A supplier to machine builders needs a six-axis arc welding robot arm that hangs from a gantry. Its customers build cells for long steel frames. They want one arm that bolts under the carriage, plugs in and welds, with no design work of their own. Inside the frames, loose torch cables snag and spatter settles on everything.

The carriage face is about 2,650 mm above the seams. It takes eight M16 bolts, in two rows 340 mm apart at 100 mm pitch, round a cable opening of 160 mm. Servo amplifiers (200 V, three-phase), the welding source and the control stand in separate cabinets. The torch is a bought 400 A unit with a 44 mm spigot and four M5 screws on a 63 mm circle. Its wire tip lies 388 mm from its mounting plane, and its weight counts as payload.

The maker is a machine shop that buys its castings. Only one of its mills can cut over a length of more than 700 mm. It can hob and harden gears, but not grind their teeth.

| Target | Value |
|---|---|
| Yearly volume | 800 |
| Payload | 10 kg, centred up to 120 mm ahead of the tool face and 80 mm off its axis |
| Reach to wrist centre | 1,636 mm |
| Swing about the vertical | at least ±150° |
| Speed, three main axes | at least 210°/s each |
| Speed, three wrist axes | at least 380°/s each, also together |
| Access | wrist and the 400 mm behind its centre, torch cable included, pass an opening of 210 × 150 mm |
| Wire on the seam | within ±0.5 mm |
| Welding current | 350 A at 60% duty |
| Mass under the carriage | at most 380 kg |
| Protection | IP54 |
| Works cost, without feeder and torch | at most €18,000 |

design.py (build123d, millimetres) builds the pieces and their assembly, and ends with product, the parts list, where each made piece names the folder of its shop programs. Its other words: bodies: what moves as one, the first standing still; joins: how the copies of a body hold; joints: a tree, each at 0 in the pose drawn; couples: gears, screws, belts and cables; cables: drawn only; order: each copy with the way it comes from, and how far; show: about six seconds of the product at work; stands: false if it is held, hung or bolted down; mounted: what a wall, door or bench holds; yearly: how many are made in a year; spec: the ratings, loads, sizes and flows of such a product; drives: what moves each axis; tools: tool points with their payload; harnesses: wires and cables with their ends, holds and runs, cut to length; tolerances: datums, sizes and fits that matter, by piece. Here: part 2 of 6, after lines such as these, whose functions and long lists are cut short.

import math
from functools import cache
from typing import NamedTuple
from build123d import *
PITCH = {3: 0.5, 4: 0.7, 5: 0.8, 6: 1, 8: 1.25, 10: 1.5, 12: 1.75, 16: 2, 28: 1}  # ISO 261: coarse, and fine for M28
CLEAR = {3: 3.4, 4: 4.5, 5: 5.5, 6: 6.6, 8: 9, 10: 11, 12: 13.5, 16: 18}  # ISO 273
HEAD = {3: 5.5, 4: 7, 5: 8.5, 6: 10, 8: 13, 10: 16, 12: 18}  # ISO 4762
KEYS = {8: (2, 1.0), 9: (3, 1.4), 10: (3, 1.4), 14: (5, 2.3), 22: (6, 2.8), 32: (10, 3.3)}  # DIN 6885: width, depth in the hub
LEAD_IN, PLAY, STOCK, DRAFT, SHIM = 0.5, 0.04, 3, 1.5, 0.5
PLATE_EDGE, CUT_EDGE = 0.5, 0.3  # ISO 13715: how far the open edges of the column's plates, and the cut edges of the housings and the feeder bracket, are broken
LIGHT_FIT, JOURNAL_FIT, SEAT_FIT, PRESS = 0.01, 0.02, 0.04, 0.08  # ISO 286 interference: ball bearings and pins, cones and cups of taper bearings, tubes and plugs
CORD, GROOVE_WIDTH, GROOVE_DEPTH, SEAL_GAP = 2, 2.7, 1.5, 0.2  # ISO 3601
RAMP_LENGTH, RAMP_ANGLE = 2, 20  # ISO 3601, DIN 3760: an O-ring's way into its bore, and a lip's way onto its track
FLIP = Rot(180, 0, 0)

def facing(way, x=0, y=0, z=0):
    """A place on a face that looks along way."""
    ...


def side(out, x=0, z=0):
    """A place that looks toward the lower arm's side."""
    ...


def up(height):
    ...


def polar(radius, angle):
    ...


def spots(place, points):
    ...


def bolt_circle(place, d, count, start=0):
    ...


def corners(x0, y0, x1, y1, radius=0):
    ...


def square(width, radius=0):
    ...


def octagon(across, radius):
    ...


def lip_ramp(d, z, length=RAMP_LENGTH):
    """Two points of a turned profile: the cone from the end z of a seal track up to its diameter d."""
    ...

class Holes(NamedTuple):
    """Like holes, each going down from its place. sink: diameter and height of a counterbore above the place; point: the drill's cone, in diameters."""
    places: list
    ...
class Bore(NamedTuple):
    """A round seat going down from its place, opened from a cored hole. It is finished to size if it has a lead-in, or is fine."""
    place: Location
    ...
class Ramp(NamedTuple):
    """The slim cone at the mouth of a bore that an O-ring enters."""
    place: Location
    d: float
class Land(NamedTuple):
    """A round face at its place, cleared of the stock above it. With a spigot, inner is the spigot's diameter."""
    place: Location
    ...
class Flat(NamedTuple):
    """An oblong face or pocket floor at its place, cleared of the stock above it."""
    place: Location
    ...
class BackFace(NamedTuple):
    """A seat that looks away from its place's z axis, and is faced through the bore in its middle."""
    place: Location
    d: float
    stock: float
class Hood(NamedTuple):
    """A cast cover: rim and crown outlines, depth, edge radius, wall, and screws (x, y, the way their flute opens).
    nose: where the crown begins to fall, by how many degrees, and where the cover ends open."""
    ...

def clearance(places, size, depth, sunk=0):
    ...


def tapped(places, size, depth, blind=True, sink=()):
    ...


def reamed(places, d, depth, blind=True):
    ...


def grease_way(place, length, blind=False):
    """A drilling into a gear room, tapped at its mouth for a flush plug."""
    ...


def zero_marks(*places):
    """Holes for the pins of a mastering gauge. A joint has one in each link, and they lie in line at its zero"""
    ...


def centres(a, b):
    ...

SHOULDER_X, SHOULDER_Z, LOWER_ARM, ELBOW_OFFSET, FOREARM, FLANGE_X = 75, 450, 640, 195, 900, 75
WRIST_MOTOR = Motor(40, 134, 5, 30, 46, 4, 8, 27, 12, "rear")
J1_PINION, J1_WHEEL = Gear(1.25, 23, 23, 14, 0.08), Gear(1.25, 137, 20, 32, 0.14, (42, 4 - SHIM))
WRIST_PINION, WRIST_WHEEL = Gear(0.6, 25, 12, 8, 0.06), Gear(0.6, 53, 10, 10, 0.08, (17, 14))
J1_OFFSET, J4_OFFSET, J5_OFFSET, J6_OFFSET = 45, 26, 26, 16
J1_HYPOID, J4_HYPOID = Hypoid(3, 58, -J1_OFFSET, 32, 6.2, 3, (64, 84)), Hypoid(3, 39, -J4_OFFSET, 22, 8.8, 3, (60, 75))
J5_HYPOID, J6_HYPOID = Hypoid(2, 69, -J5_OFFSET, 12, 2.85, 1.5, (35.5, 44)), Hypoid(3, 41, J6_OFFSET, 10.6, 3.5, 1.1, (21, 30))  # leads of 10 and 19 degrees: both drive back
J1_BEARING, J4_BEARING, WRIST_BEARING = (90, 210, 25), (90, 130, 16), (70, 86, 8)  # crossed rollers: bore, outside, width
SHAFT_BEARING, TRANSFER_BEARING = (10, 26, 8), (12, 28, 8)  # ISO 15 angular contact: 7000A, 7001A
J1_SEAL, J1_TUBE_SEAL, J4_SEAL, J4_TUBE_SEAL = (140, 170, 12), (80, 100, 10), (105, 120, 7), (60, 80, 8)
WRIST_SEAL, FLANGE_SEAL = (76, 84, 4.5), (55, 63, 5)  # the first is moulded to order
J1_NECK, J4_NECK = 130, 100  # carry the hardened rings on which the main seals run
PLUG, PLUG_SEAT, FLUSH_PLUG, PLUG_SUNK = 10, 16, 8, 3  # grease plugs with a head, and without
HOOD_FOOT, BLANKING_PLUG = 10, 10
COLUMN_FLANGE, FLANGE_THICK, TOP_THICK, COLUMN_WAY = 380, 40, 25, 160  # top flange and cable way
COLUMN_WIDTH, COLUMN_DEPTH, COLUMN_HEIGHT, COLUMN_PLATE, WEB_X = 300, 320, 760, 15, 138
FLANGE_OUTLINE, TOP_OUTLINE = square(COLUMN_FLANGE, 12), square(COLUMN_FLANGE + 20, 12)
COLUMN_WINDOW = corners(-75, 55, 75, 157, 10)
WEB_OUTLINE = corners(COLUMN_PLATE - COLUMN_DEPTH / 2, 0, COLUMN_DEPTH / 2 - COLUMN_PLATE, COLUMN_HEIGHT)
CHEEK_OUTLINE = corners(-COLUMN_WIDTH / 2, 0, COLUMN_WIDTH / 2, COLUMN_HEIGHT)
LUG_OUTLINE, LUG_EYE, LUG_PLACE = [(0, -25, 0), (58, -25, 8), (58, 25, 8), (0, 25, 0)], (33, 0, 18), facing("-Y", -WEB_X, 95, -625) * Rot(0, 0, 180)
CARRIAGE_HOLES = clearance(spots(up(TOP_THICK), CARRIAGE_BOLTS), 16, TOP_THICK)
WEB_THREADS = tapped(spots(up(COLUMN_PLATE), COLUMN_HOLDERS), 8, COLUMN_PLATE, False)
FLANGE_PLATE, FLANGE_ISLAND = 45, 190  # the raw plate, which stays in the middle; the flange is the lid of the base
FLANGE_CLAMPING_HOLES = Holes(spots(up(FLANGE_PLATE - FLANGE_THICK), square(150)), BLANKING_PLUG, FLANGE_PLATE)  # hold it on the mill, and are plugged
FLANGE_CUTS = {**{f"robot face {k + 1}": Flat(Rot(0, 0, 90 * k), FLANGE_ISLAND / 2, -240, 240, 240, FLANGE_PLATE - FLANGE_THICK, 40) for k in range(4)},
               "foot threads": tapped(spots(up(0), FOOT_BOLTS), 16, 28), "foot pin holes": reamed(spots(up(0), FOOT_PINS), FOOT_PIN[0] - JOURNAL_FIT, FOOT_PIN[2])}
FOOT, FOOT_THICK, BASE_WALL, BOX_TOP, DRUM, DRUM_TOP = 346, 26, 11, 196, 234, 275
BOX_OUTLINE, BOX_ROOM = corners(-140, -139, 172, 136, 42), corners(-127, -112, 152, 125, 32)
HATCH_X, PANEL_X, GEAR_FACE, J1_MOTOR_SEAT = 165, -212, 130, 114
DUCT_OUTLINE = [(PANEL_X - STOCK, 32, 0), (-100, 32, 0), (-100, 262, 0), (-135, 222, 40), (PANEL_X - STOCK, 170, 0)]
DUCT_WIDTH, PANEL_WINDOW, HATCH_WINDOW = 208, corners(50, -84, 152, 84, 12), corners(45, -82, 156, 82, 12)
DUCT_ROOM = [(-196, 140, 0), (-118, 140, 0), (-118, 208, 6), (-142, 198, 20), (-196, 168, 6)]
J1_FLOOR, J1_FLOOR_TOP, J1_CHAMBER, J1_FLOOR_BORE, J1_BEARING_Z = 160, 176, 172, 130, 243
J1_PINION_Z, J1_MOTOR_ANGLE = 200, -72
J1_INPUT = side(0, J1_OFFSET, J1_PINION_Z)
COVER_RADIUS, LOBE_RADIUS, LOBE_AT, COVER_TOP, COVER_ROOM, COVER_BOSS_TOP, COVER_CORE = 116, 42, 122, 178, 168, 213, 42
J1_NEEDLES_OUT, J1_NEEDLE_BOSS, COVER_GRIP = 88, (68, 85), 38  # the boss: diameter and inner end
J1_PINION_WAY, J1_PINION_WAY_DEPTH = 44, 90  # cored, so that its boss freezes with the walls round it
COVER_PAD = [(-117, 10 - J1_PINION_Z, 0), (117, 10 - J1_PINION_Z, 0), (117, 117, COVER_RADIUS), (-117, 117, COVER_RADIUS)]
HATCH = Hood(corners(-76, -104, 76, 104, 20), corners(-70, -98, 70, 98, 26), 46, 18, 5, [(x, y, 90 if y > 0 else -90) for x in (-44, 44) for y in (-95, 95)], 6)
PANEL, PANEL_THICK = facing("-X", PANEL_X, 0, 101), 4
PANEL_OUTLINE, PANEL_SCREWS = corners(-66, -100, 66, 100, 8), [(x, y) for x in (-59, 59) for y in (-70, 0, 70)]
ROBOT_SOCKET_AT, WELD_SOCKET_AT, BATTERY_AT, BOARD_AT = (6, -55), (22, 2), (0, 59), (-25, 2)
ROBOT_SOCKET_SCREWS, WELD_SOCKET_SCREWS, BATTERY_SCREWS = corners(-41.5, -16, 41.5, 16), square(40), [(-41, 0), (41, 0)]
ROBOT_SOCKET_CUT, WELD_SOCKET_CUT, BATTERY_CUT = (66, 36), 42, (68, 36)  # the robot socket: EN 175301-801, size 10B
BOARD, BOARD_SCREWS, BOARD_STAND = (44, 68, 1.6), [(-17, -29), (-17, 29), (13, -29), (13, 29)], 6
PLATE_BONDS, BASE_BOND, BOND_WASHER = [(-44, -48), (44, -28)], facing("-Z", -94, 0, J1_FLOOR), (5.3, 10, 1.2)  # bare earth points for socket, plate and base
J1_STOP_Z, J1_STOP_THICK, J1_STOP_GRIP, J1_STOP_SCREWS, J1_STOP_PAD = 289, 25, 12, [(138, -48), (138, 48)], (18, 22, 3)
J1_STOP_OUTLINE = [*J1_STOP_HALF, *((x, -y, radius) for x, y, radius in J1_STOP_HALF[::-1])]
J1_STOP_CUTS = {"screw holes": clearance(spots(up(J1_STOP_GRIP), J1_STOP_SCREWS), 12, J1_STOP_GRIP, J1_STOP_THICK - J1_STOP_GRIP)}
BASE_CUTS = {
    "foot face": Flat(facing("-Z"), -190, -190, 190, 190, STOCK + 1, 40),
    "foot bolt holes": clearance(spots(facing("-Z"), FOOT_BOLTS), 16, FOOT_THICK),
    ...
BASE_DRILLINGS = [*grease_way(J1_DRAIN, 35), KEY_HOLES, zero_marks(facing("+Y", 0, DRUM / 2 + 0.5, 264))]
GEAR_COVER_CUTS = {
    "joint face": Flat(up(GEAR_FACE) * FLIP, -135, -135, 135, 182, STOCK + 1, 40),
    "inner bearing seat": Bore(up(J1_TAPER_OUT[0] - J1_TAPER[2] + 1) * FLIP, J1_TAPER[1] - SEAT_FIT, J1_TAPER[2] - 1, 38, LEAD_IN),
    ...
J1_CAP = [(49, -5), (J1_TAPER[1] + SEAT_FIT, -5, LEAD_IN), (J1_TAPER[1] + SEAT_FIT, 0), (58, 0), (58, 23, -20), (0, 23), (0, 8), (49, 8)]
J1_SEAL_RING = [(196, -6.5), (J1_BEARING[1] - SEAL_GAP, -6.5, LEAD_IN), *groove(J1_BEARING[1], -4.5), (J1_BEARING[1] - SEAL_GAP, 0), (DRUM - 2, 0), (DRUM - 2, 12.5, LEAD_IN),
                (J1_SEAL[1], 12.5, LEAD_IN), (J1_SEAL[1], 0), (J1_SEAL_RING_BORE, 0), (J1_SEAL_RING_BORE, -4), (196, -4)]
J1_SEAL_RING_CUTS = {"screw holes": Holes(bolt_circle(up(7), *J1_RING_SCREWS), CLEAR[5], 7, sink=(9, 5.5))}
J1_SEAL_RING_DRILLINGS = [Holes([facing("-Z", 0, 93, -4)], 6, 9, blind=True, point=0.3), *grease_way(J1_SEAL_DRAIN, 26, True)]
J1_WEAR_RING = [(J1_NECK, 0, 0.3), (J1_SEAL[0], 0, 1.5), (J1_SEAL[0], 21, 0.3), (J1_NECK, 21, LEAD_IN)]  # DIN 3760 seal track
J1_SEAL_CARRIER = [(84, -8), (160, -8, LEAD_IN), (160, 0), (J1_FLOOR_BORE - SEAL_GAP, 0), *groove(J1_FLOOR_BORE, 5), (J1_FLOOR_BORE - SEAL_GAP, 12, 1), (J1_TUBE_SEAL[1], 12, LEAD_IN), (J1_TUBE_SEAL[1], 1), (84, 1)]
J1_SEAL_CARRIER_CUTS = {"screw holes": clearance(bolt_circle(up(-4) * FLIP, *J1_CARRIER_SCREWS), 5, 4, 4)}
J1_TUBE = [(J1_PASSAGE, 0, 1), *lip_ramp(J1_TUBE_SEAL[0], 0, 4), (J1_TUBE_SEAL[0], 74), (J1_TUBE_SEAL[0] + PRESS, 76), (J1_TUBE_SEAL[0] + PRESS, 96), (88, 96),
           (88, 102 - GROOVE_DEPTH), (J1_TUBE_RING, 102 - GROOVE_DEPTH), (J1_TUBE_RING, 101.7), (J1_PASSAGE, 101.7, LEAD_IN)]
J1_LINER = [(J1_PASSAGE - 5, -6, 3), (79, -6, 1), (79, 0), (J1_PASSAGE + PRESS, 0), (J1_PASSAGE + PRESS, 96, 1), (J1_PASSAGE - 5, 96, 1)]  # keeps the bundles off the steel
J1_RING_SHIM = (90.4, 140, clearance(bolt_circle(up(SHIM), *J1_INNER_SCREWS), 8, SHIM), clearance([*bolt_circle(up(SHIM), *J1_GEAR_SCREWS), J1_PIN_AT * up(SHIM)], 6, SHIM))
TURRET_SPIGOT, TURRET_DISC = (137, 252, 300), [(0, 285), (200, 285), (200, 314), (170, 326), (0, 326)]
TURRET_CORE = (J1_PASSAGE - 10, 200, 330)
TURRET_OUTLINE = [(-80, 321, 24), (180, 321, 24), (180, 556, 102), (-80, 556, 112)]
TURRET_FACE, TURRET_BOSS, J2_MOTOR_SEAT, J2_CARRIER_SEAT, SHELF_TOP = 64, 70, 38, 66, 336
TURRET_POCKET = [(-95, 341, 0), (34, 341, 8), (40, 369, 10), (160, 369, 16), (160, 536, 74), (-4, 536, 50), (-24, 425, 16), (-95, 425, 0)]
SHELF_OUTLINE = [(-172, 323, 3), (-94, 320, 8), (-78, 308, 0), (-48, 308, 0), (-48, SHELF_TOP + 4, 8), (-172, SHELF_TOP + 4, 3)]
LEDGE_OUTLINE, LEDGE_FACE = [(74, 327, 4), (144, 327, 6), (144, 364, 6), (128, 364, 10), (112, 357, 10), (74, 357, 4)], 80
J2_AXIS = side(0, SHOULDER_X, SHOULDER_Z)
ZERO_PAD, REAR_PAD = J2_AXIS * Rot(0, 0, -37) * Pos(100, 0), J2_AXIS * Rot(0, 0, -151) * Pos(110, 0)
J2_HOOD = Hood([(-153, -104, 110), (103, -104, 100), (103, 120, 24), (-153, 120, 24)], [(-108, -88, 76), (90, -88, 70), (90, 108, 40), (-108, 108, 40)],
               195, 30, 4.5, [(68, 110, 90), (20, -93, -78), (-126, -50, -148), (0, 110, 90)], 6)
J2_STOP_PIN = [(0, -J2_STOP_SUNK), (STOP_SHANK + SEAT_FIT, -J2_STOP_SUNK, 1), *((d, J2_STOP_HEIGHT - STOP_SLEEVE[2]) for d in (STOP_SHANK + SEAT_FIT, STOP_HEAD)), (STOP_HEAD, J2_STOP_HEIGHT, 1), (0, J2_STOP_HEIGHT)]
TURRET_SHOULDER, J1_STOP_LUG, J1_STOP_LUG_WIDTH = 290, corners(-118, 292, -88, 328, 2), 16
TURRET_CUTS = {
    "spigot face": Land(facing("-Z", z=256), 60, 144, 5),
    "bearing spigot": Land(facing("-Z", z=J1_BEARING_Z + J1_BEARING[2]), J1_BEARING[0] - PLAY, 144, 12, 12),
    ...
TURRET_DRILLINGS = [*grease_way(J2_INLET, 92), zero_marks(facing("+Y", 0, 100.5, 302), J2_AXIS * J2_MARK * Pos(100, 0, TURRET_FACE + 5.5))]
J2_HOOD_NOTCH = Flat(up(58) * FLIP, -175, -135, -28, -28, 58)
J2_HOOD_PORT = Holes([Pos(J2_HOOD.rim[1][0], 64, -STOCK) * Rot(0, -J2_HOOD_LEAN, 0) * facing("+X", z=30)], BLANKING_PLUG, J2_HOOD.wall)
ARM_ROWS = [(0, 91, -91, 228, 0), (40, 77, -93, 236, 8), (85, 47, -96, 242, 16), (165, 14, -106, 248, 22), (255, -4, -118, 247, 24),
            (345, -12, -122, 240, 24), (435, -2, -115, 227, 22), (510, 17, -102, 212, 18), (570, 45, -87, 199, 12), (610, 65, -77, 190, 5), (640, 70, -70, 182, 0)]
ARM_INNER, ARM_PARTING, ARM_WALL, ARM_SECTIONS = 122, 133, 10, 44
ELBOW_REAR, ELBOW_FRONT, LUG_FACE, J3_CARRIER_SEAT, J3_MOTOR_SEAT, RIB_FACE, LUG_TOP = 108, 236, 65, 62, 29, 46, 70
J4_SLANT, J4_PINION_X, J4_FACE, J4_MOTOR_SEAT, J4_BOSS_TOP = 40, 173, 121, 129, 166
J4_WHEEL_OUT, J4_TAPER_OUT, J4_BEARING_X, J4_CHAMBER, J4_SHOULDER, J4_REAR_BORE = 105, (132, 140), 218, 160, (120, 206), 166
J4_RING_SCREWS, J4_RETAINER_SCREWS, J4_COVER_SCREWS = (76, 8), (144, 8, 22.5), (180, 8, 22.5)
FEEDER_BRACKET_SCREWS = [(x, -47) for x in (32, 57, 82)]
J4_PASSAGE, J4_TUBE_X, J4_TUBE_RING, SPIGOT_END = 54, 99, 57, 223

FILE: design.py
J4_TUBE = [(J4_PASSAGE, 0, 1), *lip_ramp(J4_TUBE_SEAL[0], 0, 4), (J4_TUBE_SEAL[0], 99), (J4_TUBE_SEAL[0] + PRESS, 101), (J4_TUBE_SEAL[0] + PRESS, 121), (65, 121),
           (65, 124 - GROOVE_DEPTH), (J4_TUBE_RING, 124 - GROOVE_DEPTH), (J4_TUBE_RING, 123.7), (J4_PASSAGE, 123.7, LEAD_IN)]
J4_TIPS = J4_PINION_X + J4_HYPOID.rise
J4_RING_GEAR = [(120, J4_TIPS), (150, J4_TIPS), (150, 202), (104, 202), (104, J4_BEARING_X - SHIM), (90 - PLAY, J4_BEARING_X - SHIM), (90 - PLAY, 222.5, LEAD_IN), (66, 222.5), (66, 220), (60, 220), (60, 194), (120, 194)]
J4_RING_SHIM = (90.4, 104)

# ---------------------------------------------------------------- forearm
FOREARM_ROOT, BAY_FROM, TUBE_END, END_WALL, FOREARM_END, SEAM, BAY_FLOOR = 249, 456, 645, 749, 760, 64, 32
FOREARM_TUBE = [(0, 217), (111, 217), (111, 243), (122, 246), (122, 264), (116, 270), (116, 444), (120, 450), (120, TUBE_END + 30), (0, TUBE_END + 30)]
SCARF = facing("+X", TUBE_END + 12) * Rot(-24, 0, 0)
FOREARM_BORE = [(0, 175), (48, 175), (48, 250), (100, 280), (102, 440), (108, 460), (108, TUBE_END + 31), (0, TUBE_END + 31)]
BAY_HALF, END_HALF = 61, 51
BAY_OUTLINE = [(474, -53, 8), (TUBE_END, -53, 100), (END_WALL, -45, 3), (END_WALL, 45, 3), (TUBE_END, 53, 100), (474, 53, 8)]
BAY_HOOD = Hood([(466, -60, 10), (TUBE_END + 5, -60, 200), (END_WALL + 25, -50, 18), (END_WALL + 25, 50, 18), (TUBE_END + 5, 60, 200), (466, 60, 10)],
                [(482, -54, 20), (TUBE_END + 5, -54, 200), (END_WALL + 23, -45, 18), (END_WALL + 23, 45, 18), (TUBE_END + 5, 54, 200), (482, 54, 20)],
                62, 14, 3.5, [(x, s * z, s * 90) for x, z in ((476, 54), (602, 55), (715, 50.5)) for s in (-1, 1)], 4, (580, 4, END_WALL - 0.5))
BAY_HOLDER = side(BAY_FLOOR + 1, 530, 0)
# The outer wrist screws go in from the motor bay, the inner ones from the wrist
OUTER_WRIST_SCREWS, INNER_WRIST_SCREWS, WRIST_DOWELS = [((J6_OFFSET - J5_OFFSET) / 2, -101), (38.5, -97)], [(-41.5, -38), (41.5, -38)], [(-20, -36), (14, -36)]
FOREARM_CUTS = {
    "spigot face": Land(facing("-X", SPIGOT_END), 40, 118, 6),
    "bearing spigot": Land(facing("-X", J4_BEARING_X + J4_BEARING[2]), J4_BEARING[0] - LIGHT_FIT, 134, 11, 11),
    "wear ring seat": Land(facing("-X", FOREARM_ROOT), J4_NECK + PRESS, 149, 15, 15),
    "passage": Bore(facing("-X", SPIGOT_END), J4_PASSAGE, 34, 46, LEAD_IN),
    "ring gear threads": tapped(bolt_circle(facing("-X", SPIGOT_END), *J4_RING_SCREWS), 6, 18),
    "cover face": Flat(side(SEAM), BAY_FROM - 10, -78, END_WALL, 78, 52),
    "cable slot": Flat(side(BAY_FLOOR - 10), 476, -14, 516, 14, 12, 13),
    "holder thread": tapped([BAY_HOLDER], 8, 8, False, (24, 3)),
    "cover threads": tapped(spots(side(SEAM), BAY_HOOD.screws), BAY_HOOD.screw, 8),
    "wrist face": Flat(facing("+X", FOREARM_END), -66, -128, 66, -8, STOCK + 2),
    "motor window": Flat(facing("+X", END_WALL - 1), -43, -88, 43, -43, 13, 4.5),
    "wrist screw holes": clearance(spots(facing("+X", FOREARM_END), OUTER_WRIST_SCREWS), 5, FOREARM_END - END_WALL),
    "wrist threads": tapped(spots(facing("+X", FOREARM_END), INNER_WRIST_SCREWS), 5, FOREARM_END - END_WALL, False),
    "wrist dowels": reamed(spots(facing("+X", FOREARM_END), WRIST_DOWELS), 4, 6.5),
}
FOREARM_THREADS = tapped([facing(way, 616, -54, z) for way, z in (("+Z", BAY_HALF), ("-Z", -BAY_HALF))], 6, 8, False)  # for equipment, plugged
END_WALL_THREAD = tapped([side(114, (END_WALL + FOREARM_END) / 2, -20)], FOREARM_THREADS.d, 9)
FOREARM_DRILLINGS = [FOREARM_THREADS, END_WALL_THREAD, zero_marks(Pos(256, 0, 61.5))]

# ---------------------------------------------------------------- wrist, measured from the J5 axis
PLATE_THICK = 8
WRIST_ROOT = FOREARM_END + PLATE_THICK - FOREARM
ROOT_FACE, ROOT_INNER, BODY_DIAMETER = facing("+X", WRIST_ROOT), 24, 104
ROOT_OUTLINE = corners(-47, -110, 47, -ROOT_INNER, 12)
WRIST_INNER, WRIST_PARTING, WRIST_OUTER, WRIST_COVER_SEAT, WRIST_ACROSS = 60.5, 72, 110, 106, 107
J5_BEARING_OUT, HUB_FACE, J6_BEARING_X, BODY_FRONT, WRIST_CHAMBER = 62, 53, 52, 61.5, 90
J5_SHAFT_OUT, J6_SHAFT_OUT = 87.5, 89  # the J6 pinion passes over the teeth of the J5 ring
MOTOR_OFFSET, SPUR_ROOM, SHAFT_SPACER, PINION_WAY = 21, 21, 17, 21
RING_NUT, RING_NUT_LENGTH, RING_NUT_THREAD = 28, 10, 7  # clamps the outer rings of a pinion's two tandem pairs, which stand back to back
SHAFT_SEAT = SPUR_ROOM + RING_NUT_LENGTH
WHEEL_FROM, SHAFT_COLLAR = SHAFT_SEAT - WRIST_WHEEL.width - WRIST_WHEEL.hub[1], SHAFT_SEAT + SHAFT_SPACER + 4 * SHAFT_BEARING[2]
SPACER_FROM, PRELOAD, WRIST_LUG = SHAFT_SEAT + 2 * SHAFT_BEARING[2], 0.01, 12  # inner spacers are ground short by the preload
SHAFTS = [Pos(J5_HYPOID.offset, -J5_SHAFT_OUT), Pos(J6_HYPOID.offset, -J6_SHAFT_OUT)]  # on the root face
WRIST_MESH = up(-WRIST_ROOT) * FLIP  # on a shaft, level with the J5 axis
WRIST_MOTORS = [Pos(x, math.sqrt(centres(WRIST_PINION, WRIST_WHEEL) ** 2 - (x - shaft.position.X) ** 2) + shaft.position.Y) for shaft, x in zip(SHAFTS, (-MOTOR_OFFSET, MOTOR_OFFSET))]
WRIST_PORTS = tapped([facing(way, 0, -J6_SHAFT_OUT, z) for way, z in (("+Z", 56), ("-Z", -56))], FLUSH_PLUG, 12, False)  # fill and drain
# Grease reaches the spur pairs and the bevel pair through the bearings of their shafts, and leaves by an outlet beyond each
SPUR_OUTLETS, BEVEL_OUTLET = [ROOT_FACE * facing("+Y", motor.position.X, -ROOT_INNER, 14) for motor in WRIST_MOTORS], tapped([facing("+Y", 42, BODY_DIAMETER / 2)], FLUSH_PLUG, 12, False)
WRIST_HOUSING_DRILLINGS = [WRIST_PORTS, *(cut for place in SPUR_OUTLETS for cut in grease_way(place, 33)), zero_marks(Pos(-7, -66, 54))]
WRIST_BODY_DRILLINGS = [BEVEL_OUTLET, zero_marks(Pos(-7, -46, 38), facing("-Z", 40, 0, -52.5))]
RETAINER_SCREWS, WRIST_COVER_SCREWS, HUB_SCREWS, BEVEL_SCREWS = (94, 8, 22.5), (96, 8), (62, 6, 30), (61.5, 6)
TOOL_SCREWS, TOOL_PIN, TORCH_SCREWS = (63, 8, 22.5), [(31.5, 0)], (63, 4, 45)
WRIST_HOUSING_CUTS = {
    "inner face": Land(side(WRIST_INNER) * FLIP, 70, 122, STOCK + 1),
    "bearing seat": Bore(side(WRIST_INNER) * FLIP, WRIST_BEARING[1], J5_BEARING_OUT + WRIST_BEARING[2] - WRIST_INNER, 74, LEAD_IN),
    "shoulder": Bore(side(J5_BEARING_OUT + WRIST_BEARING[2]) * FLIP, 82, 3, 74),
    "retainer threads": tapped(bolt_circle(side(WRIST_INNER) * FLIP, *RETAINER_SCREWS), 3, 8),
    **{f"screw pocket {k + 1}": Flat(side(44) * FLIP, WRIST_ROOT + WRIST_LUG, z - 12, -76, z + 12, 22, 3) for k, z in enumerate((-46, 46))},
    "cover seat": Land(side(WRIST_COVER_SEAT), 70, 118, 5),
    "gear chamber": Bore(side(WRIST_COVER_SEAT), WRIST_CHAMBER, 34, 74, LEAD_IN),
    "cover threads": tapped(bolt_circle(side(WRIST_COVER_SEAT), *WRIST_COVER_SCREWS), 3, 7),
    "root face": Flat(ROOT_FACE * FLIP, -62, 8, 62, 124, 6),
    **{f"J{5 + k} wheel room": Bore(ROOT_FACE * p * FLIP, 35, SPUR_ROOM) for k, p in enumerate(SHAFTS)},
    **{f"J{5 + k} pinion room": Bore(ROOT_FACE * p * FLIP, 22, SPUR_ROOM) for k, p in enumerate(WRIST_MOTORS)},
    **{f"J{5 + k} ring nut bore": Bore(ROOT_FACE * p * up(SPUR_ROOM) * FLIP, RING_NUT - PITCH[RING_NUT], RING_NUT_LENGTH) for k, p in enumerate(SHAFTS)},
    **{f"J{5 + k} bearing bore": Bore(ROOT_FACE * p * up(SHAFT_SEAT) * FLIP, SHAFT_BEARING[1] - LIGHT_FIT, SHAFT_COLLAR - SHAFT_SEAT, fine=True) for k, p in enumerate(SHAFTS)},
    "collar rooms": Holes([ROOT_FACE * p * up(SHAFT_COLLAR) * FLIP for p in SHAFTS], PINION_WAY, 4, blind=True),
    "pinion ways": Holes([ROOT_FACE * p * up(SHAFT_COLLAR) * FLIP for p in SHAFTS], 16, 23),
    "end screw rooms": Holes([ROOT_FACE * p * up(SPUR_ROOM) * FLIP for p in WRIST_MOTORS], 9, 3, blind=True),
    "ring nut threads": tapped([ROOT_FACE * p * up(SPUR_ROOM) * FLIP for p in SHAFTS], RING_NUT, RING_NUT_THREAD, False),
    "root threads": tapped([p * FLIP for p in spots(ROOT_FACE, OUTER_WRIST_SCREWS)], 5, 12.5),
    "root screw holes": clearance([p * FLIP for p in spots(ROOT_FACE, INNER_WRIST_SCREWS)], 5, WRIST_LUG),
    "root dowels": reamed([p * FLIP for p in spots(ROOT_FACE, WRIST_DOWELS)], 4, 6),
}
MOTOR_PLATE_CUTS = {
    **{f"J{5 + k} motor pilot": Bore(p * FLIP, WRIST_MOTOR.pilot + PLAY, PLATE_THICK + 0.5, 0, LEAD_IN) for k, p in enumerate(WRIST_MOTORS)},
    "motor threads": tapped([s for p in WRIST_MOTORS for s in bolt_circle(p * FLIP, WRIST_MOTOR.circle, 4, 45)], WRIST_MOTOR.screw, PLATE_THICK, False),
    "screw holes": clearance([p * FLIP for p in spots(up(0), OUTER_WRIST_SCREWS + INNER_WRIST_SCREWS)], 5, PLATE_THICK),
    "dowel holes": reamed([p * FLIP for p in spots(up(0), WRIST_DOWELS)], 4, PLATE_THICK, False),
}
WRIST_COVER_OUTLINE, WRIST_COVER_THICK, WRIST_COVER_EDGE = octagon(105, 20), 8, 2
WRIST_COVER_CUTS = {"screw holes": clearance(bolt_circle(up(4.5), *WRIST_COVER_SCREWS), 3, 4.5, 3.5)}
WRIST_RETAINER = [(80, -1.5), (WRIST_BEARING[1] - PLAY, -1.5, 0.3), (WRIST_BEARING[1] - PLAY, 0), (103, 0), (103, 6.5, LEAD_IN), (WRIST_SEAL[1], 6.5, 0.3), (WRIST_SEAL[1], 1.5), (80, 1.5)]
WRIST_RETAINER_CUTS = {"screw holes": clearance(bolt_circle(up(3.3), *RETAINER_SCREWS), 3, 3.3, 3.2)}
SPACER = [(10.1, 0), (14, 0, 0.3), (14, SHAFT_SPACER - PRELOAD, 0.3), (10.1, SHAFT_SPACER - PRELOAD)]
OUTER_SPACER = [(PINION_WAY, 0, 0.3), (25.9, 0, 0.3), (25.9, SHAFT_SPACER, 0.3), (PINION_WAY, SHAFT_SPACER, 0.3)]
BEVEL_ROOM, TRANSFER_OUT, TRANSFER_SEAT, WRIST_JOURNAL = 54, (58, 65), TRANSFER_BEARING[1] - LIGHT_FIT, WRIST_BEARING[0] - LIGHT_FIT
J5_HUB = [(TRANSFER_SEAT, 50, 0.3), (BEVEL_ROOM - PLAY, 50, LEAD_IN), (BEVEL_ROOM - PLAY, HUB_FACE), (WRIST_SEAL[0], HUB_FACE, LEAD_IN), *lip_ramp(WRIST_SEAL[0], J5_BEARING_OUT, -RAMP_LENGTH)[::-1], (WRIST_JOURNAL, J5_BEARING_OUT),
          (WRIST_JOURNAL, 69.7, 0.3), (40 - PLAY, 69.7), (40 - PLAY, 73, LEAD_IN), (TRANSFER_SEAT, 73, 0.3), (TRANSFER_SEAT, TRANSFER_OUT[1]), (23, TRANSFER_OUT[1]), (23, TRANSFER_OUT[0]), (TRANSFER_SEAT, TRANSFER_OUT[0])]
TRANSFER_SPACER = [(12.1, TRANSFER_OUT[0]), (16, TRANSFER_OUT[0], 0.3), (16, TRANSFER_OUT[1] - PRELOAD, 0.3), (12.1, TRANSFER_OUT[1] - PRELOAD)]  # ground to suit the hub's measured shoulder
TRANSFER_SPLINE, TRANSFER_WASHER = (12, 0.8, 13), (4.3, 20, 1.25)  # DIN 5480: size, module, teeth
J5_HUB_CUTS = {"screw holes": clearance(bolt_circle(up(69.7), *HUB_SCREWS), 4, 69.7 - HUB_FACE)}
J5_TIPS, J6_TIPS, TRANSFER_TOP = J5_SHAFT_OUT - J5_HYPOID.rise, J6_SHAFT_OUT - J6_HYPOID.rise, TRANSFER_OUT[1] + TRANSFER_BEARING[2]
J5_RING_GEAR = [(40, 70 + SHIM), (76, 70 + SHIM), (76, 73), (88, 73), (88, J5_TIPS), (71, J5_TIPS), (71, 74.5), (40, 74.5)]
J6_RING_GEAR = [(0, TRANSFER_TOP + SHIM), (18, TRANSFER_TOP + SHIM), (18, 74.5), (24, 74.5), (24, 79.2), (60, 79.2), (60, J6_TIPS), (42, J6_TIPS), (42, 82), (0, 82)]
# The blanks of the bevel gears count from the apex of their cones; the tips of their teeth are turned down to clear their rooms
BEVEL_CHAMBER, TIP_ROOM = 82, 1.5
BEVEL_PINION = [(0, 34), (BEVEL_ROOM - TIP_ROOM, 34), (BEVEL_ROOM - TIP_ROOM, 39.5), (42, 43), (18, 43), (18, 50 - SHIM), (12, 50 - SHIM), (12, 81.7, LEAD_IN), (0, 81.7)]
BEVEL_RING = [(68, 19), (BEVEL_CHAMBER - TIP_ROOM, 19), (BEVEL_CHAMBER - TIP_ROOM, 25), (77, 28), (77, 31), (75, 32), (75, J6_BEARING_X - SHIM), (FLANGE_SEAL[0], J6_BEARING_X - SHIM), (FLANGE_SEAL[0], 28), (68, 28)]
J5_RING_SHIM, BEVEL_RING_SHIM = (40.4, 76, clearance(bolt_circle(up(SHIM), *HUB_SCREWS), 4, SHIM)), (55.4, 75, clearance(bolt_circle(up(SHIM), *BEVEL_SCREWS), 3, SHIM))
BODY_BARREL = [(0, 7), (94, 7), (BODY_DIAMETER, 20), (BODY_DIAMETER, BODY_FRONT + 4.5), (0, BODY_FRONT + 4.5)]
BODY_HUB = [(0, 26), (63, 26), (76, 36), (76, HUB_FACE + 4.5), (0, HUB_FACE + 4.5)]
WRIST_BODY_CUTS = {
    "front face": Land(facing("+X", BODY_FRONT), 64, 112, STOCK + 1),
    "bearing seat": Bore(facing("+X", BODY_FRONT), WRIST_BEARING[1], BODY_FRONT - J6_BEARING_X, 74, LEAD_IN),
    "gear chamber": Bore(facing("+X", J6_BEARING_X), BEVEL_CHAMBER, 35, 48),
    "seal seat": Bore(facing("+X", 17), FLANGE_SEAL[1], 5, 48, 0.3),
    "passage": Bore(facing("+X", 12), 57, 5, 48),
    "retainer threads": tapped(bolt_circle(facing("+X", BODY_FRONT), *RETAINER_SCREWS), 3, 8),
    "hub face": Land(side(HUB_FACE), 0, 86, STOCK + 1),
    "bevel room": Bore(side(HUB_FACE), BEVEL_ROOM, 20, 0, LEAD_IN),
    "hub threads": tapped(bolt_circle(side(HUB_FACE), *HUB_SCREWS), 4, 10),
}
WRIST_PASSAGE = 50
J6_TUBE = [(WRIST_PASSAGE, 10, 1), *lip_ramp(FLANGE_SEAL[0] + PRESS, 10, 3), (FLANGE_SEAL[0] + PRESS, 42, LEAD_IN), (WRIST_PASSAGE, 42, LEAD_IN)]
TOOL_FLANGE = [(WRIST_PASSAGE, 42, LEAD_IN), (FLANGE_SEAL[0] - PLAY, 42, LEAD_IN), (FLANGE_SEAL[0] - PLAY, 52.3), (WRIST_JOURNAL, 52.3, 0.3), (WRIST_JOURNAL, 60), (WRIST_SEAL[0], 60, LEAD_IN),
               *lip_ramp(WRIST_SEAL[0], FLANGE_X, -RAMP_LENGTH)[::-1], (WRIST_PASSAGE, FLANGE_X, LEAD_IN)]
TOOL_FLANGE_CUTS = {"tool threads": tapped(bolt_circle(up(FLANGE_X), *TOOL_SCREWS), 4, 7.5), "pin hole": reamed(spots(up(FLANGE_X), TOOL_PIN), 4 - LIGHT_FIT, 6),
                    "bevel ring threads": tapped(bolt_circle(up(52.3) * FLIP, *BEVEL_SCREWS), 3, 7)}

# ---------------------------------------------------------------- welding equipment
ADAPTER_THICK, TORCH_PIN, TORCH_INSERT = 16, [(-27.5, 0)], (5, 8, 8)  # the pin and the steel thread inserts: inner and outer thread, length
TORCH_PILOT = 44
TORCH_ADAPTER = [(TORCH_PILOT, -3), (WRIST_PASSAGE - PLAY, -3, LEAD_IN), (WRIST_PASSAGE - PLAY, 0), (78, 0, LEAD_IN), (78, ADAPTER_THICK, LEAD_IN), (TORCH_PILOT, ADAPTER_THICK, LEAD_IN)]
TORCH_ADAPTER_CUTS = {"screw holes": clearance(bolt_circle(up(10), *TOOL_SCREWS), 4, 10, 6), "insert threads": tapped(bolt_circle(up(ADAPTER_THICK), *TORCH_SCREWS), TORCH_INSERT[1], TORCH_INSERT[2] + 2),
                      "torch pin hole": reamed(spots(up(ADAPTER_THICK), TORCH_PIN), 4 - JOURNAL_FIT, 6), "tool pin hole": reamed([p * FLIP for p in spots(up(0), TOOL_PIN)], 4, 6.5)}
TORCH_MOUNT = [(40, -4), (TORCH_PILOT - PLAY, -4, LEAD_IN), (TORCH_PILOT - PLAY, 0), (77, 0, 1), (77, 62), (75, 62), (75, 66), (77, 66), (77, 132, 2), (70, 132), (70, 142), (66, 146), (68, 152), (62, 158), (63, 165),
               (54, 172), (54, 180), (50, 180), (50, 208, 3), (30, 214), (20, 214), (20, 190), (0, 190), (0, 70), (40, 70)]
TORCH_REACH, TORCH_OFFSET, TORCH_BEND, STICK_OUT = 404, 50, 22, 15
FEEDER_SHEET, FEEDER_BEND = 6, 8
FEEDER_OUTLINE = [(-300, 76, 6), (-20, 76, 6), (-20, 218, 10), (-270, 226, 24), (-306, 130, 20)]
FEEDER_NEAR, FEEDER_FAR, FEEDER_NOSE = -58, 72, 50
FEEDER_PORTS = {name: facing("-X", -312, y, z) for name, (y, z) in {"control": (10, 105), "valves": (-36, 100), "gas": (-36, 150), "air": (-12, 150)}.items()}
FEEDER_TERMINALS, TERMINAL_PITCH = facing("-X", -312, 44, 150), 16  # an insulated block with one way for each welding lead
FEEDER_SCREWS, VALVE_SCREWS, VALVE_THICK = corners(-280, -34, -90, 52), [(-230, 10), (-170, 10)], 24
SHELF_EDGE, SKIRT = -60, (-296, 92, 40)  # where the bracket's skirt is bent up; its ends and height
FEEDER_BRACKET = [(SKIRT[0], SHELF_EDGE, 0), (SKIRT[1], SHELF_EDGE, 0), (SKIRT[1], -32, 4), (20, -32, 10), (-50, 70, 10), (-84, 186, 10), (-116, 186, 10), (-140, 70, 10), (SKIRT[0], 70, 6)]
FEEDER_HOLDER = facing("-Z", -100, 170, LUG_TOP)

FEEDER_BRACKET_CUTS = {"holder thread": tapped([up(-LUG_TOP) * FEEDER_HOLDER], 8, FEEDER_SHEET, False), "valve threads": tapped([p * FLIP for p in spots(up(0), VALVE_SCREWS)], 6, FEEDER_SHEET, False),
                       "screw holes": clearance([p * FLIP for p in spots(up(0), FEEDER_BRACKET_SCREWS)], 8, FEEDER_SHEET)}
CONDUIT, TRUNK, ARM_BUNDLE, WRIST_BUNDLE, HOLDER_WIDTH = 40, 26, 21, 15, 20
BAY_STEM, HUB_STEM, SHORT_STEM, GUIDE_STEM, LONG_STEM, KNUCKLE, SWIVEL, GUIDE = 18, 22, 36, 42, 58, 8, 34, 54


# ================================================================ sketches and features
def outline(points, place=up(0)):
    """A face from corners (x, y, radius)."""
    face = Face(Wire.make_polygon([(x, y, 0) for x, y, _ in points]))
    for x, y, radius in points:
        if radius:
            face = face.fillet_2d(radius, [face.vertices().sort_by_distance((x, y, 0))[0]])
    return place * (face if face.normal_at().Z > 0 else -face)


def disc(d, place=up(0)):
    return place * Face(Wire.make_circle(d / 2))


def chamfered(profile):
    """The corners (radius, z, rounding) of a turned profile of (diameter, z, chamfer); a negative chamfer is a rounding."""
    points, result = [Vector(p[0] / 2, p[1]) for p in profile], []
    for k, (point, given) in enumerate(zip(points, profile)):
        near, edge = (points[k - 1], points[(k + 1) % len(points)]), sum(given[2:])
        result += [tuple(point + (n - point).normalized() * edge) for n in near] if edge > 0 else [(point.X, point.Y, -edge)]
    return result


def turn(profile, place=up(0), mode=Mode.ADD):
    """Revolves a profile about the z axis of a place."""
    return revolve(outline(chamfered(profile), place * side(0)), Axis.Z.located(place), mode=mode)


def rod(d, z0, z1, bore=0):
    return [(bore, z0), (d, z0), (d, z1), (bore, z1)]


def removed_by(cut):
    """The solids that a machined feature takes away."""
    if isinstance(cut, Flat):
        return [extrude(outline(corners(*cut[1:5], cut.radius), cut.place), cut.stock, mode=Mode.PRIVATE)]
    if isinstance(cut, BackFace):
        return [turn(rod(cut.d, -cut.stock, 0), cut.place, Mode.PRIVATE)]
    if isinstance(cut, Ramp):
        return [turn([(0, -RAMP_LENGTH), (cut.d, -RAMP_LENGTH), (cut.d + 2 * RAMP_LENGTH * math.tan(math.radians(RAMP_ANGLE)), 0), (0, 0)], cut.place, Mode.PRIVATE)]
    if isinstance(cut, Land):
        profile = rod(cut.outer, 0, cut.stock, cut.inner)
        if cut.spigot:
            profile[3:] = [(cut.inner - 2 * LEAD_IN, cut.spigot), (cut.inner, cut.spigot - LEAD_IN)]
        return [turn(profile, cut.place, Mode.PRIVATE)]
    if isinstance(cut, Bore):
        mouth = [(cut.d, -cut.lead_in), (cut.d + 2 * cut.lead_in, 0)] if cut.lead_in else [(cut.d, 0)]
        return [turn([(0, -cut.depth), (cut.d, -cut.depth), *mouth, (0, 0)], cut.place, Mode.PRIVATE)]
    end = [(0, -cut.depth - 0.5), (cut.d, -cut.depth - 0.5)]
    if cut.blind:
        end = [(0, -cut.drill_depth - cut.point * cut.drill), (cut.drill, -cut.drill_depth), (cut.drill, -cut.depth), (cut.d, -cut.depth)]
    mouth = [(cut.sink[0], 0), cut.sink, (0, cut.sink[1])] if cut.sink else [(0, 0)]
    return [turn([*end, (cut.d, 0), *mouth], place, Mode.PRIVATE) for place in cut.places]


def machine(*cuts):
    """Takes faces, bores and holes out of the piece that is being built."""
    if cuts:
        add([solid for cut in cuts for solid in removed_by(cut)], mode=Mode.SUBTRACT)


def boss(sketch, height, edge=0, taper=DRAFT, mode=Mode.ADD):
    """A drafted extrusion whose far edge is rounded."""
    solid = extrude(sketch, height, taper=taper, mode=Mode.PRIVATE).solid()
    if edge:
        far = solid.faces().sort_by(Axis(sketch.center(), sketch.normal_at() * height))[-1]
        solid = solid.fillet(edge, far.edges())
    add(solid, mode=mode)


def ridged(z0, z1, place, half=160):
    """A slab between two levels of a place, drafted both ways from a parting at the place's x = 0."""
    fall = half * math.tan(math.radians(DRAFT))
    section = [(0, z0, 0), (half, z0 + fall, 0), (half, z1 - fall, 0), (0, z1, 0), (-half, z1 - fall, 0), (-half, z0 + fall, 0)]
    return extrude(outline(section, place * side(0)), 2 * half, both=True, mode=Mode.PRIVATE)


def blend(builder, radius):
    """Fillets the corner in which the last feature meets the rest."""
    fillet(builder.edges(Select.NEW), radius)


def turned_piece(profile, cuts=None, drillings=()):
    with BuildPart() as piece:
        turn(profile)
        machine(*(cuts or {}).values(), *drillings)
    return piece.part


def plate(points, thick, holes=(), windows=(), cuts=()):
    """A flat piece with round holes (x, y, d), windows and machined holes."""
    with BuildPart() as piece:
        extrude(outline(points), thick)
        for opening in [*(disc(d, Pos(x, y)) for x, y, d in holes), *map(outline, windows)]:
            extrude(opening, thick, mode=Mode.SUBTRACT)
        machine(*cuts)
    return piece.part


def ring_shim(bore, d, *holes):
    with BuildPart() as shim:
        extrude(disc(d) - disc(bore), SHIM)
        machine(*holes)
    return shim.part


def teardrop(radius, lobe, distance, place):
    """The outline round a wheel and the pinion that lies toward the J1 motor."""
    angle = math.degrees(math.acos((radius - lobe) / distance))
    big, small = Vector(*polar(radius, angle)), Vector(*polar(lobe, angle)) + Vector(distance, 0)
    low = lambda p: Vector(p.X, -p.Y)
    rim = Wire([Edge.make_three_point_arc(big, (-radius, 0), low(big)), Edge.make_line(low(big), low(small)),
                Edge.make_three_point_arc(low(small), (distance + lobe, 0), small), Edge.make_line(small, big)])
    return place * Rot(0, 0, J1_MOTOR_ANGLE) * Face(rim)


def sector(inner, outer, start, end, place):
    arcs = [[polar(r, a) for a in (start, (start + end) / 2, end)] for r in (outer, inner)]
    rim = Wire([Edge.make_three_point_arc(*arcs[0]), Edge.make_line(arcs[0][2], arcs[1][2]), Edge.make_three_point_arc(*arcs[1][::-1]), Edge.make_line(arcs[1][0], arcs[0][0])])
    face = Face(rim)
    return place * face.fillet_2d(4, face.vertices())


def toothed(gear, place=up(0)):
    """The outline of a 20 degree involute gear, with a tooth on its x axis."""
    pitch = gear.module * gear.teeth / 2
    base, root, tip = pitch * math.cos(math.radians(20)), pitch - 1.25 * gear.module, pitch + gear.module
    involute = lambda r: math.degrees(math.tan(math.acos(base / r)) - math.acos(base / r))
    half = lambda r: 90 / gear.teeth - math.degrees(gear.backlash / 2 / pitch) + involute(pitch) - involute(max(r, base))
    radii, step, edges = (max(base, root), pitch, tip), 360 / gear.teeth, []
    for k in range(gear.teeth):
        rising, falling = ([polar(r, k * step + s * half(r)) for r in radii] for s in (-1, 1))
        floor = [polar(root, a) for a in (k * step + half(root), (k + 0.5) * step, (k + 1) * step - half(root))]
        edges += [Edge.make_three_point_arc(*rising), Edge.make_line(rising[2], falling[2]), Edge.make_three_point_arc(*falling[::-1]), Edge.make_three_point_arc(*floor)]
        if root < base:
            edges += [Edge.make_line(polar(root, k * step - half(root)), rising[0]), Edge.make_line(falling[0], floor[0])]
    return place * Face(Wire(edges))


def keyway(d, z0, z1, mode=Mode.SUBTRACT):
    """A hub's keyway on the x axis; added to a shaft, its key, which is tight at the sides."""
    width, depth = KEYS[d]
    back = 0.2 if mode == Mode.ADD else 0
    extrude(outline(corners(0, -width / 2, d / 2 + depth - back, width / 2), up(z0)), z1 - z0, mode=mode)


def gear_blank(gear, bore_stock=0):
    tip, bore = gear.module * (gear.teeth + 2), gear.bore - 2 * bore_stock
    length = gear.width + (gear.hub[1] if gear.hub else 0)
    hub = [(gear.hub[0], gear.width), (gear.hub[0], length)] if gear.hub else []
    return [(bore, 0, 0.3 + bore_stock), (tip, 0), (tip, gear.width), *hub, (bore, length, 0.3 + bore_stock)]


def spur_gear(gear):
    blank = gear_blank(gear)
    with BuildPart() as piece:
        extrude(toothed(gear), gear.width)
        if gear.hub:
            extrude(disc(gear.hub[0], up(gear.width)), gear.hub[1])
        machine(Bore(up(blank[-1][1]), gear.bore, blank[-1][1], lead_in=0.3), Bore(FLIP, gear.bore, 1, lead_in=0.3))
        keyway(gear.bore, 0, blank[-1][1])
    return piece.part


def flutes(hood, radius, height):
    """Slots that run from a hood's screws out through its wall."""
    return [outline(corners(-radius, -radius, 30, radius, radius - 0.1), Pos(x, y, height) * Rot(0, 0, way)) for x, y, way in hood.screws]


def hood_body(hood, wall=0):
    """A hood's outer body, with stock under its rim; with a wall, the room inside it."""
    ends = [outline(hood.rim, up(-STOCK)), outline(hood.crown, up(hood.depth - wall))]
    radius = HEAD[hood.screw] / 2 + 1 + wall
    with BuildPart() as body:
        loft([Face(end.outer_wire().offset_2d(-wall)) for end in ends] if wall else ends, ruled=True)
        if hood.nose:
            split(bisect_by=Plane(Pos(hood.nose[0], 0, hood.depth - wall) * Rot(0, hood.nose[1], 0)), keep=Keep.BOTTOM)
        crown = [edge for face in body.faces() if face.normal_at().Z > 0.9 for edge in face.edges()]
        fillet([edge for edge in crown if crown.count(edge) == 1], hood.edge - wall)
        if hood.nose:
            split(bisect_by=Plane(facing("+X", hood.nose[2] + wall) * Rot(0, -1, 0)), keep=Keep.BOTTOM)
        pairs = zip(flutes(hood, radius, -STOCK - 1 if wall else HOOD_FOOT), flutes(hood, radius + hood.depth / 50, hood.depth + 1))
        add([loft(pair, ruled=True, mode=Mode.PRIVATE) for pair in pairs], mode=Mode.SUBTRACT)
    return body.part


def hood_cuts(hood, notch=None):
    xs, ys = [p[0] for p in hood.rim], [-p[1] for p in hood.rim]
    return {"rim": Flat(FLIP, min(xs) - 12, min(ys) - 12, max(xs) + 12, max(ys) + 12, STOCK + 1, 25), **({"cable notch": notch} if notch else {}),
            "screw holes": clearance([p * FLIP for p in spots(up(0), hood.screws)], hood.screw, HOOD_FOOT)}


def hood_piece(hood, notch=None, *drillings):
    with BuildPart() as cover:
        add(hood_body(hood))
        add(hood_body(hood, hood.wall), mode=Mode.SUBTRACT)
        machine(*hood_cuts(hood, notch).values(), *drillings)
    return cover.part


# ================================================================ column
def broken(blank, edges):
    """A cut plate with these edges broken; its others lie in welds."""
    with BuildPart() as piece:
        add(blank)
        chamfer(edges(piece.part), PLATE_EDGE)
    return piece.part


def broad_faces(piece):
    return piece.faces().sort_by(SortBy.AREA)[-2:]


def rim_edges(piece):
    return [edge for face in broad_faces(piece) for edge in face.outer_wire().edges()]


def window_edges(piece):
    return [edge for face in broad_faces(piece) for edge in face.inner_wires().sort_by(SortBy.LENGTH)[-1].edges()]


def long_edges(piece):
    return piece.edges().group_by(SortBy.LENGTH)[-1]


def top_edges(piece):
    return rim_edges(piece) + window_edges(piece)


def flange_blank():
    with BuildPart() as flange:
        extrude(outline(FLANGE_OUTLINE, up(-FLANGE_THICK)), FLANGE_PLATE)
        machine(FLANGE_CLAMPING_HOLES, *FLANGE_CUTS.values())
    return flange.part


def top_blank():
    return plate(TOP_OUTLINE, TOP_THICK, [(0, 0, COLUMN_WAY)], cuts=[CARRIAGE_HOLES])


def cheek_blank():
    return plate(CHEEK_OUTLINE, COLUMN_PLATE)


def rear_web_blank():
    return plate(WEB_OUTLINE, COLUMN_PLATE, windows=[COLUMN_WINDOW], cuts=[WEB_THREADS])


def make_column_flange():
    return broken(flange_blank(), rim_edges)


def make_column_top():
    return broken(top_blank(), lambda piece: broad_faces(piece).edges())


def make_column_cheek():
    return broken(cheek_blank(), long_edges)


def make_column_front_web():
    return plate(WEB_OUTLINE, COLUMN_PLATE)


def make_column_rear_web():
    return broken(rear_web_blank(), window_edges)


def make_column_lug():
    return plate(LUG_OUTLINE, COLUMN_PLATE, [LUG_EYE])


# ================================================================ base
@cache
def base_body():
    with BuildPart() as body:
        boss(outline(square(FOOT, 16), up(-STOCK)), FOOT_THICK + STOCK, 3)
        boss(outline(BOX_OUTLINE), BOX_TOP, 12, taper=1)
        blend(body, 2.5)
        boss(disc(DRUM + 4, up(BOX_TOP - 10)), DRUM_TOP + STOCK - BOX_TOP + 10)
        blend(body, 3)
        duct = extrude(outline(DUCT_OUTLINE, side(0)), DUCT_WIDTH / 2, both=True, mode=Mode.PRIVATE).solid()
        add(duct & turn([(0, 0), (500, 0), (500, 168), (290, 222), (DRUM - 2, 262), (0, 262)], mode=Mode.PRIVATE))
        extrude(outline(COVER_PAD, J1_INPUT * up(GEAR_FACE + STOCK)), -18)
        boss(outline(corners(-65, -125, 91, -70, 6), up(BOX_TOP - 5)), 52)
        for x, y in J1_STOP_SCREWS:
            post = Pos(x, y, BOX_TOP - 5) * Rot(0, 0, math.degrees(math.atan2(y, x)))
            boss(disc(42, post), J1_STOP_Z + STOCK - BOX_TOP + 5)
            boss(outline(corners(-38, -13, 0, 13), post), DRUM_TOP - BOX_TOP)
    return body.part


@cache
def base_room():
    with BuildPart() as room:
        boss(outline(BOX_ROOM, up(-STOCK)), J1_FLOOR, 6, taper=0.5)
        turn([(0, 150), (J1_FLOOR_BORE - 2 * STOCK, 150), (J1_FLOOR_BORE - 2 * STOCK, J1_FLOOR_TOP), (DRUM - 2 * BASE_WALL, J1_FLOOR_TOP, 5), (DRUM - 2 * BASE_WALL, 202), (J1_CHAMBER, 216),
              (J1_CHAMBER, J1_BEARING_Z + STOCK), (J1_BEARING[1] - 2 * STOCK, J1_BEARING_Z + STOCK), (J1_BEARING[1] - 2 * STOCK, DRUM_TOP + STOCK), (0, DRUM_TOP + STOCK)])
        extrude(disc(J1_NEEDLE_BOSS[0], J1_INPUT * up(J1_NEEDLE_BOSS[1])), GEAR_FACE, mode=Mode.SUBTRACT)
        attic = extrude(outline(corners(-122, -108, 147, 119, 30), up(140)), BOX_TOP - BASE_WALL - 140, mode=Mode.PRIVATE)
        add(attic - turn([(0, 130), (200, 130), (200, J1_FLOOR - STOCK), (DRUM + 6, 172), (DRUM + 6, 200), (0, 200)], mode=Mode.PRIVATE) - extrude(disc(76, J1_INPUT), GEAR_FACE, mode=Mode.PRIVATE))
        extrude(outline(PANEL_WINDOW, facing("-X", -110)), -PANEL_X + STOCK - 110)
        extrude(outline(DUCT_ROOM, side(0)), 80, both=True)
        extrude(outline(HATCH_WINDOW, facing("-X", 180)), 40)
        extrude(disc(J1_PINION_WAY - 2 * STOCK, J1_INPUT * up(GEAR_FACE + STOCK)), -J1_PINION_WAY_DEPTH)
    return room.part


def make_base():
    with BuildPart() as base:
        add(base_body())
        add(base_room(), mode=Mode.SUBTRACT)
        machine(*BASE_CUTS.values())
        machine(*BASE_DRILLINGS)
    return base.part


@cache
def gear_cover_body():
    with BuildPart() as body:
        boss(teardrop(COVER_RADIUS, LOBE_RADIUS, LOBE_AT, up(GEAR_FACE - STOCK)), COVER_TOP - GEAR_FACE + STOCK, 5)
        boss(disc(122, up(COVER_TOP)), COVER_BOSS_TOP + STOCK - COVER_TOP, taper=36)
        fillet(body.edges().filter_by(GeomType.CIRCLE).filter_by(lambda e: abs(e.radius - 61) < 0.01), 8)
    return body.part


@cache
def gear_cover_room():
    with BuildPart() as room:
        boss(teardrop(95, 26, 112, up(GEAR_FACE - STOCK)), COVER_ROOM - GEAR_FACE + STOCK, 5, taper=2)
        boss(disc(84, up(COVER_ROOM) * FLIP), 9, taper=30, mode=Mode.SUBTRACT)
        turn(rod(COVER_CORE, GEAR_FACE, COVER_BOSS_TOP + STOCK))
    return room.part


def make_j1_gear_cover():
    with BuildPart() as cover:
        add(gear_cover_body())
        add(gear_cover_room(), mode=Mode.SUBTRACT)
        machine(*GEAR_COVER_CUTS.values())
    return cover.part


def make_j1_bearing_cap():
    return turned_piece(J1_CAP)


def make_j1_seal_ring():
    return turned_piece(J1_SEAL_RING, J1_SEAL_RING_CUTS, J1_SEAL_RING_DRILLINGS)


def make_j1_wear_ring():
    return turned_piece(J1_WEAR_RING)


def make_j1_stop():
    return plate(J1_STOP_OUTLINE, J1_STOP_THICK, cuts=J1_STOP_CUTS.values())


def make_j1_seal_carrier():
    return turned_piece(J1_SEAL_CARRIER, J1_SEAL_CARRIER_CUTS)


def make_j1_cable_tube():
    return turned_piece(J1_TUBE)


def make_j1_tube_liner():
    return turned_piece(J1_LINER)


def make_j1_ring_shim():
    return ring_shim(*J1_RING_SHIM)


def make_j1_motor_pinion():
    return spur_gear(J1_PINION)


def make_j1_wheel():
    return spur_gear(J1_WHEEL)


def make_motor_hatch():
    return hood_piece(HATCH)


def panel_openings():
    """The connector plate's round holes, windows and threads."""
    holes = [(*WELD_SOCKET_AT, WELD_SOCKET_CUT), *((x, y, CLEAR[5]) for x, y in PANEL_SCREWS)]
    windows = [corners(x - w / 2, y - h / 2, x + w / 2, y + h / 2, 2) for (x, y), (w, h) in ((ROBOT_SOCKET_AT, ROBOT_SOCKET_CUT), (BATTERY_AT, BATTERY_CUT))]
    units = [s for at, screws in ((ROBOT_SOCKET_AT, ROBOT_SOCKET_SCREWS), (WELD_SOCKET_AT, WELD_SOCKET_SCREWS), (BATTERY_AT, BATTERY_SCREWS)) for s in spots(Pos(*at, PANEL_THICK), screws)]
    return holes, windows, [tapped(units, 4, PANEL_THICK, False), tapped(spots(Pos(*BOARD_AT, PANEL_THICK), BOARD_SCREWS), 3, PANEL_THICK, False),
                            tapped(spots(up(PANEL_THICK), PLATE_BONDS), 5, PANEL_THICK, False)]


def make_connector_plate():
    return plate(PANEL_OUTLINE, PANEL_THICK, *panel_openings())


def make_encoder_board():
    return plate(corners(-BOARD[0] / 2, -BOARD[1] / 2, BOARD[0] / 2, BOARD[1] / 2), BOARD[2], [(x, y, 3.2) for x, y in BOARD_SCREWS])


# ================================================================ turret
@cache
def turret_body():
    with BuildPart() as body:
        boss(outline(TURRET_OUTLINE, side(0)), TURRET_FACE, 12)
        boss(outline(LEDGE_OUTLINE, side(TURRET_FACE - 14)), LEDGE_FACE - TURRET_FACE + 14, 2.5)
        boss(outline(square(22, 3), ZERO_PAD * up(TURRET_FACE - 12)), 17)
        boss(outline(corners(-11, -15, 11, 15, 4), REAR_PAD * up(TURRET_FACE - 1)), 10, 2, taper=5)
        boss(disc(180, J2_AXIS * up(TURRET_FACE - 1)), TURRET_BOSS + STOCK - TURRET_FACE + 1, taper=8)
        across = Rot(0, 0, 90)
        add(turn(rod(*TURRET_SPIGOT), mode=Mode.PRIVATE) & ridged(TURRET_SPIGOT[1] + 0.5, 320, across))
        add(turn(TURRET_DISC, mode=Mode.PRIVATE) & ridged(TURRET_DISC[0][1] + 0.5, TURRET_DISC[-1][1] - 1, across))
        boss(outline(corners(-70, 316, 70, 334, 4), side(0)), TURRET_FACE - 8)
        for way in (1, -1):
            boss(outline(SHELF_OUTLINE, side(0)), way * 52, taper=1)
            boss(outline(J1_STOP_LUG, side(0)), way * J1_STOP_LUG_WIDTH / 2)
    return body.part


@cache
def turret_room():
    with BuildPart() as room:
        boss(outline(TURRET_POCKET, side(0)), J2_MOTOR_SEAT - STOCK, taper=2)
        turn(rod(*TURRET_CORE))
    return room.part


def make_turret():
    with BuildPart() as turret:
        add(turret_body())
        add(turret_room(), mode=Mode.SUBTRACT)
        machine(*TURRET_CUTS.values())
        machine(*TURRET_DRILLINGS)
    return turret.part


def make_j2_stop_pin():
    return turned_piece(J2_STOP_PIN)


def make_j2_motor_cover():
    return hood_piece(J2_HOOD, J2_HOOD_NOTCH, J2_HOOD_PORT)


# ================================================================ lower arm
def arm_section(z, front, rear, crown, lean, inner):
    """The outline across the arm: a high back that leans to the rear, and a shallow belly, drafted from the parting."""
    middle, half, edges = (front + rear) / 2, (front - rear) / 2, []
    for height, fullness, shift in ((crown - ARM_PARTING, (2.8 - lean / 40, 2.8 + lean / 20), 0.7 * lean), (inner - ARM_PARTING, (3, 3), 0)):
        slope = min(0.045 * abs(height), 0.3 * half)
        turns = [(math.pi * k / 10, fullness[k > 5]) for k in range(11)]
        rounds = [(math.cos(t) / s, math.sin(t) / s) for t, n in turns for s in [(abs(math.cos(t)) ** n + abs(math.sin(t)) ** n) ** (1 / n)]]
        points = [Vector(middle + (half - slope * r) * c - shift * (1 - c * c), -ARM_PARTING - height * r, z) for c, r in rounds]
        ways = [Vector(-slope, -way * height, 0) * 0.31 for way in (1, -1)]
        edges.append(Edge.make_spline(points, ways, parameters=list(range(11)), scale=False))
    return Face(Wire(edges))


def evenly(rows, count):
    """Rows at even steps, on curves that pass through the given ones and never overshoot them."""
    steps = [math.hypot(b[0] - a[0], max(abs(v - u) for u, v in zip(a[1:], b[1:]))) for a, b in zip(rows, rows[1:])]
    rates = [[(v - u) / h for u, v in zip(a, b)] for a, b, h in zip(rows, rows[1:], steps)]
    slopes = [rates[0], *([2 * p * q / (p + q) if p * q > 0 else 0 for p, q in zip(a, b)] for a, b in zip(rates, rates[1:])), rates[-1]]
    for i in range(count):
        s, k = i * sum(steps) / (count - 1), 0
        while k < len(steps) - 1 and s > steps[k]:
            s, k = s - steps[k], k + 1
        t, h = s / steps[k], steps[k]
        yield [(1 + 2 * t) * (1 - t) ** 2 * a + t * (1 - t) ** 2 * h * p + t * t * (3 - 2 * t) * b + t * t * (t - 1) * h * q for a, b, p, q in zip(rows[k], rows[k + 1], slopes[k], slopes[k + 1])]


def arm_loft(wall=0):
    rows = [(z, front - wall, rear + wall, crown - wall, lean, ARM_INNER + 0.8 * wall) for z, front, rear, crown, lean in ARM_ROWS]
    dome = lambda row, way: [(row[0] + way * row[1] * math.sqrt(1 - f * f), row[1] * f, row[2] * f, ARM_PARTING + (row[3] - ARM_PARTING) * f, 0, ARM_PARTING + (row[5] - ARM_PARTING) * f)
                             for f in (0.12, 0.2, 0.3, 0.4, 0.5, 0.6, 0.7, 0.8, 0.87, 0.93, 0.97)]
    loft([arm_section(*row) for row in evenly([*dome(rows[0], -1), *rows, *dome(rows[-1], 1)[::-1]], ARM_SECTIONS)])
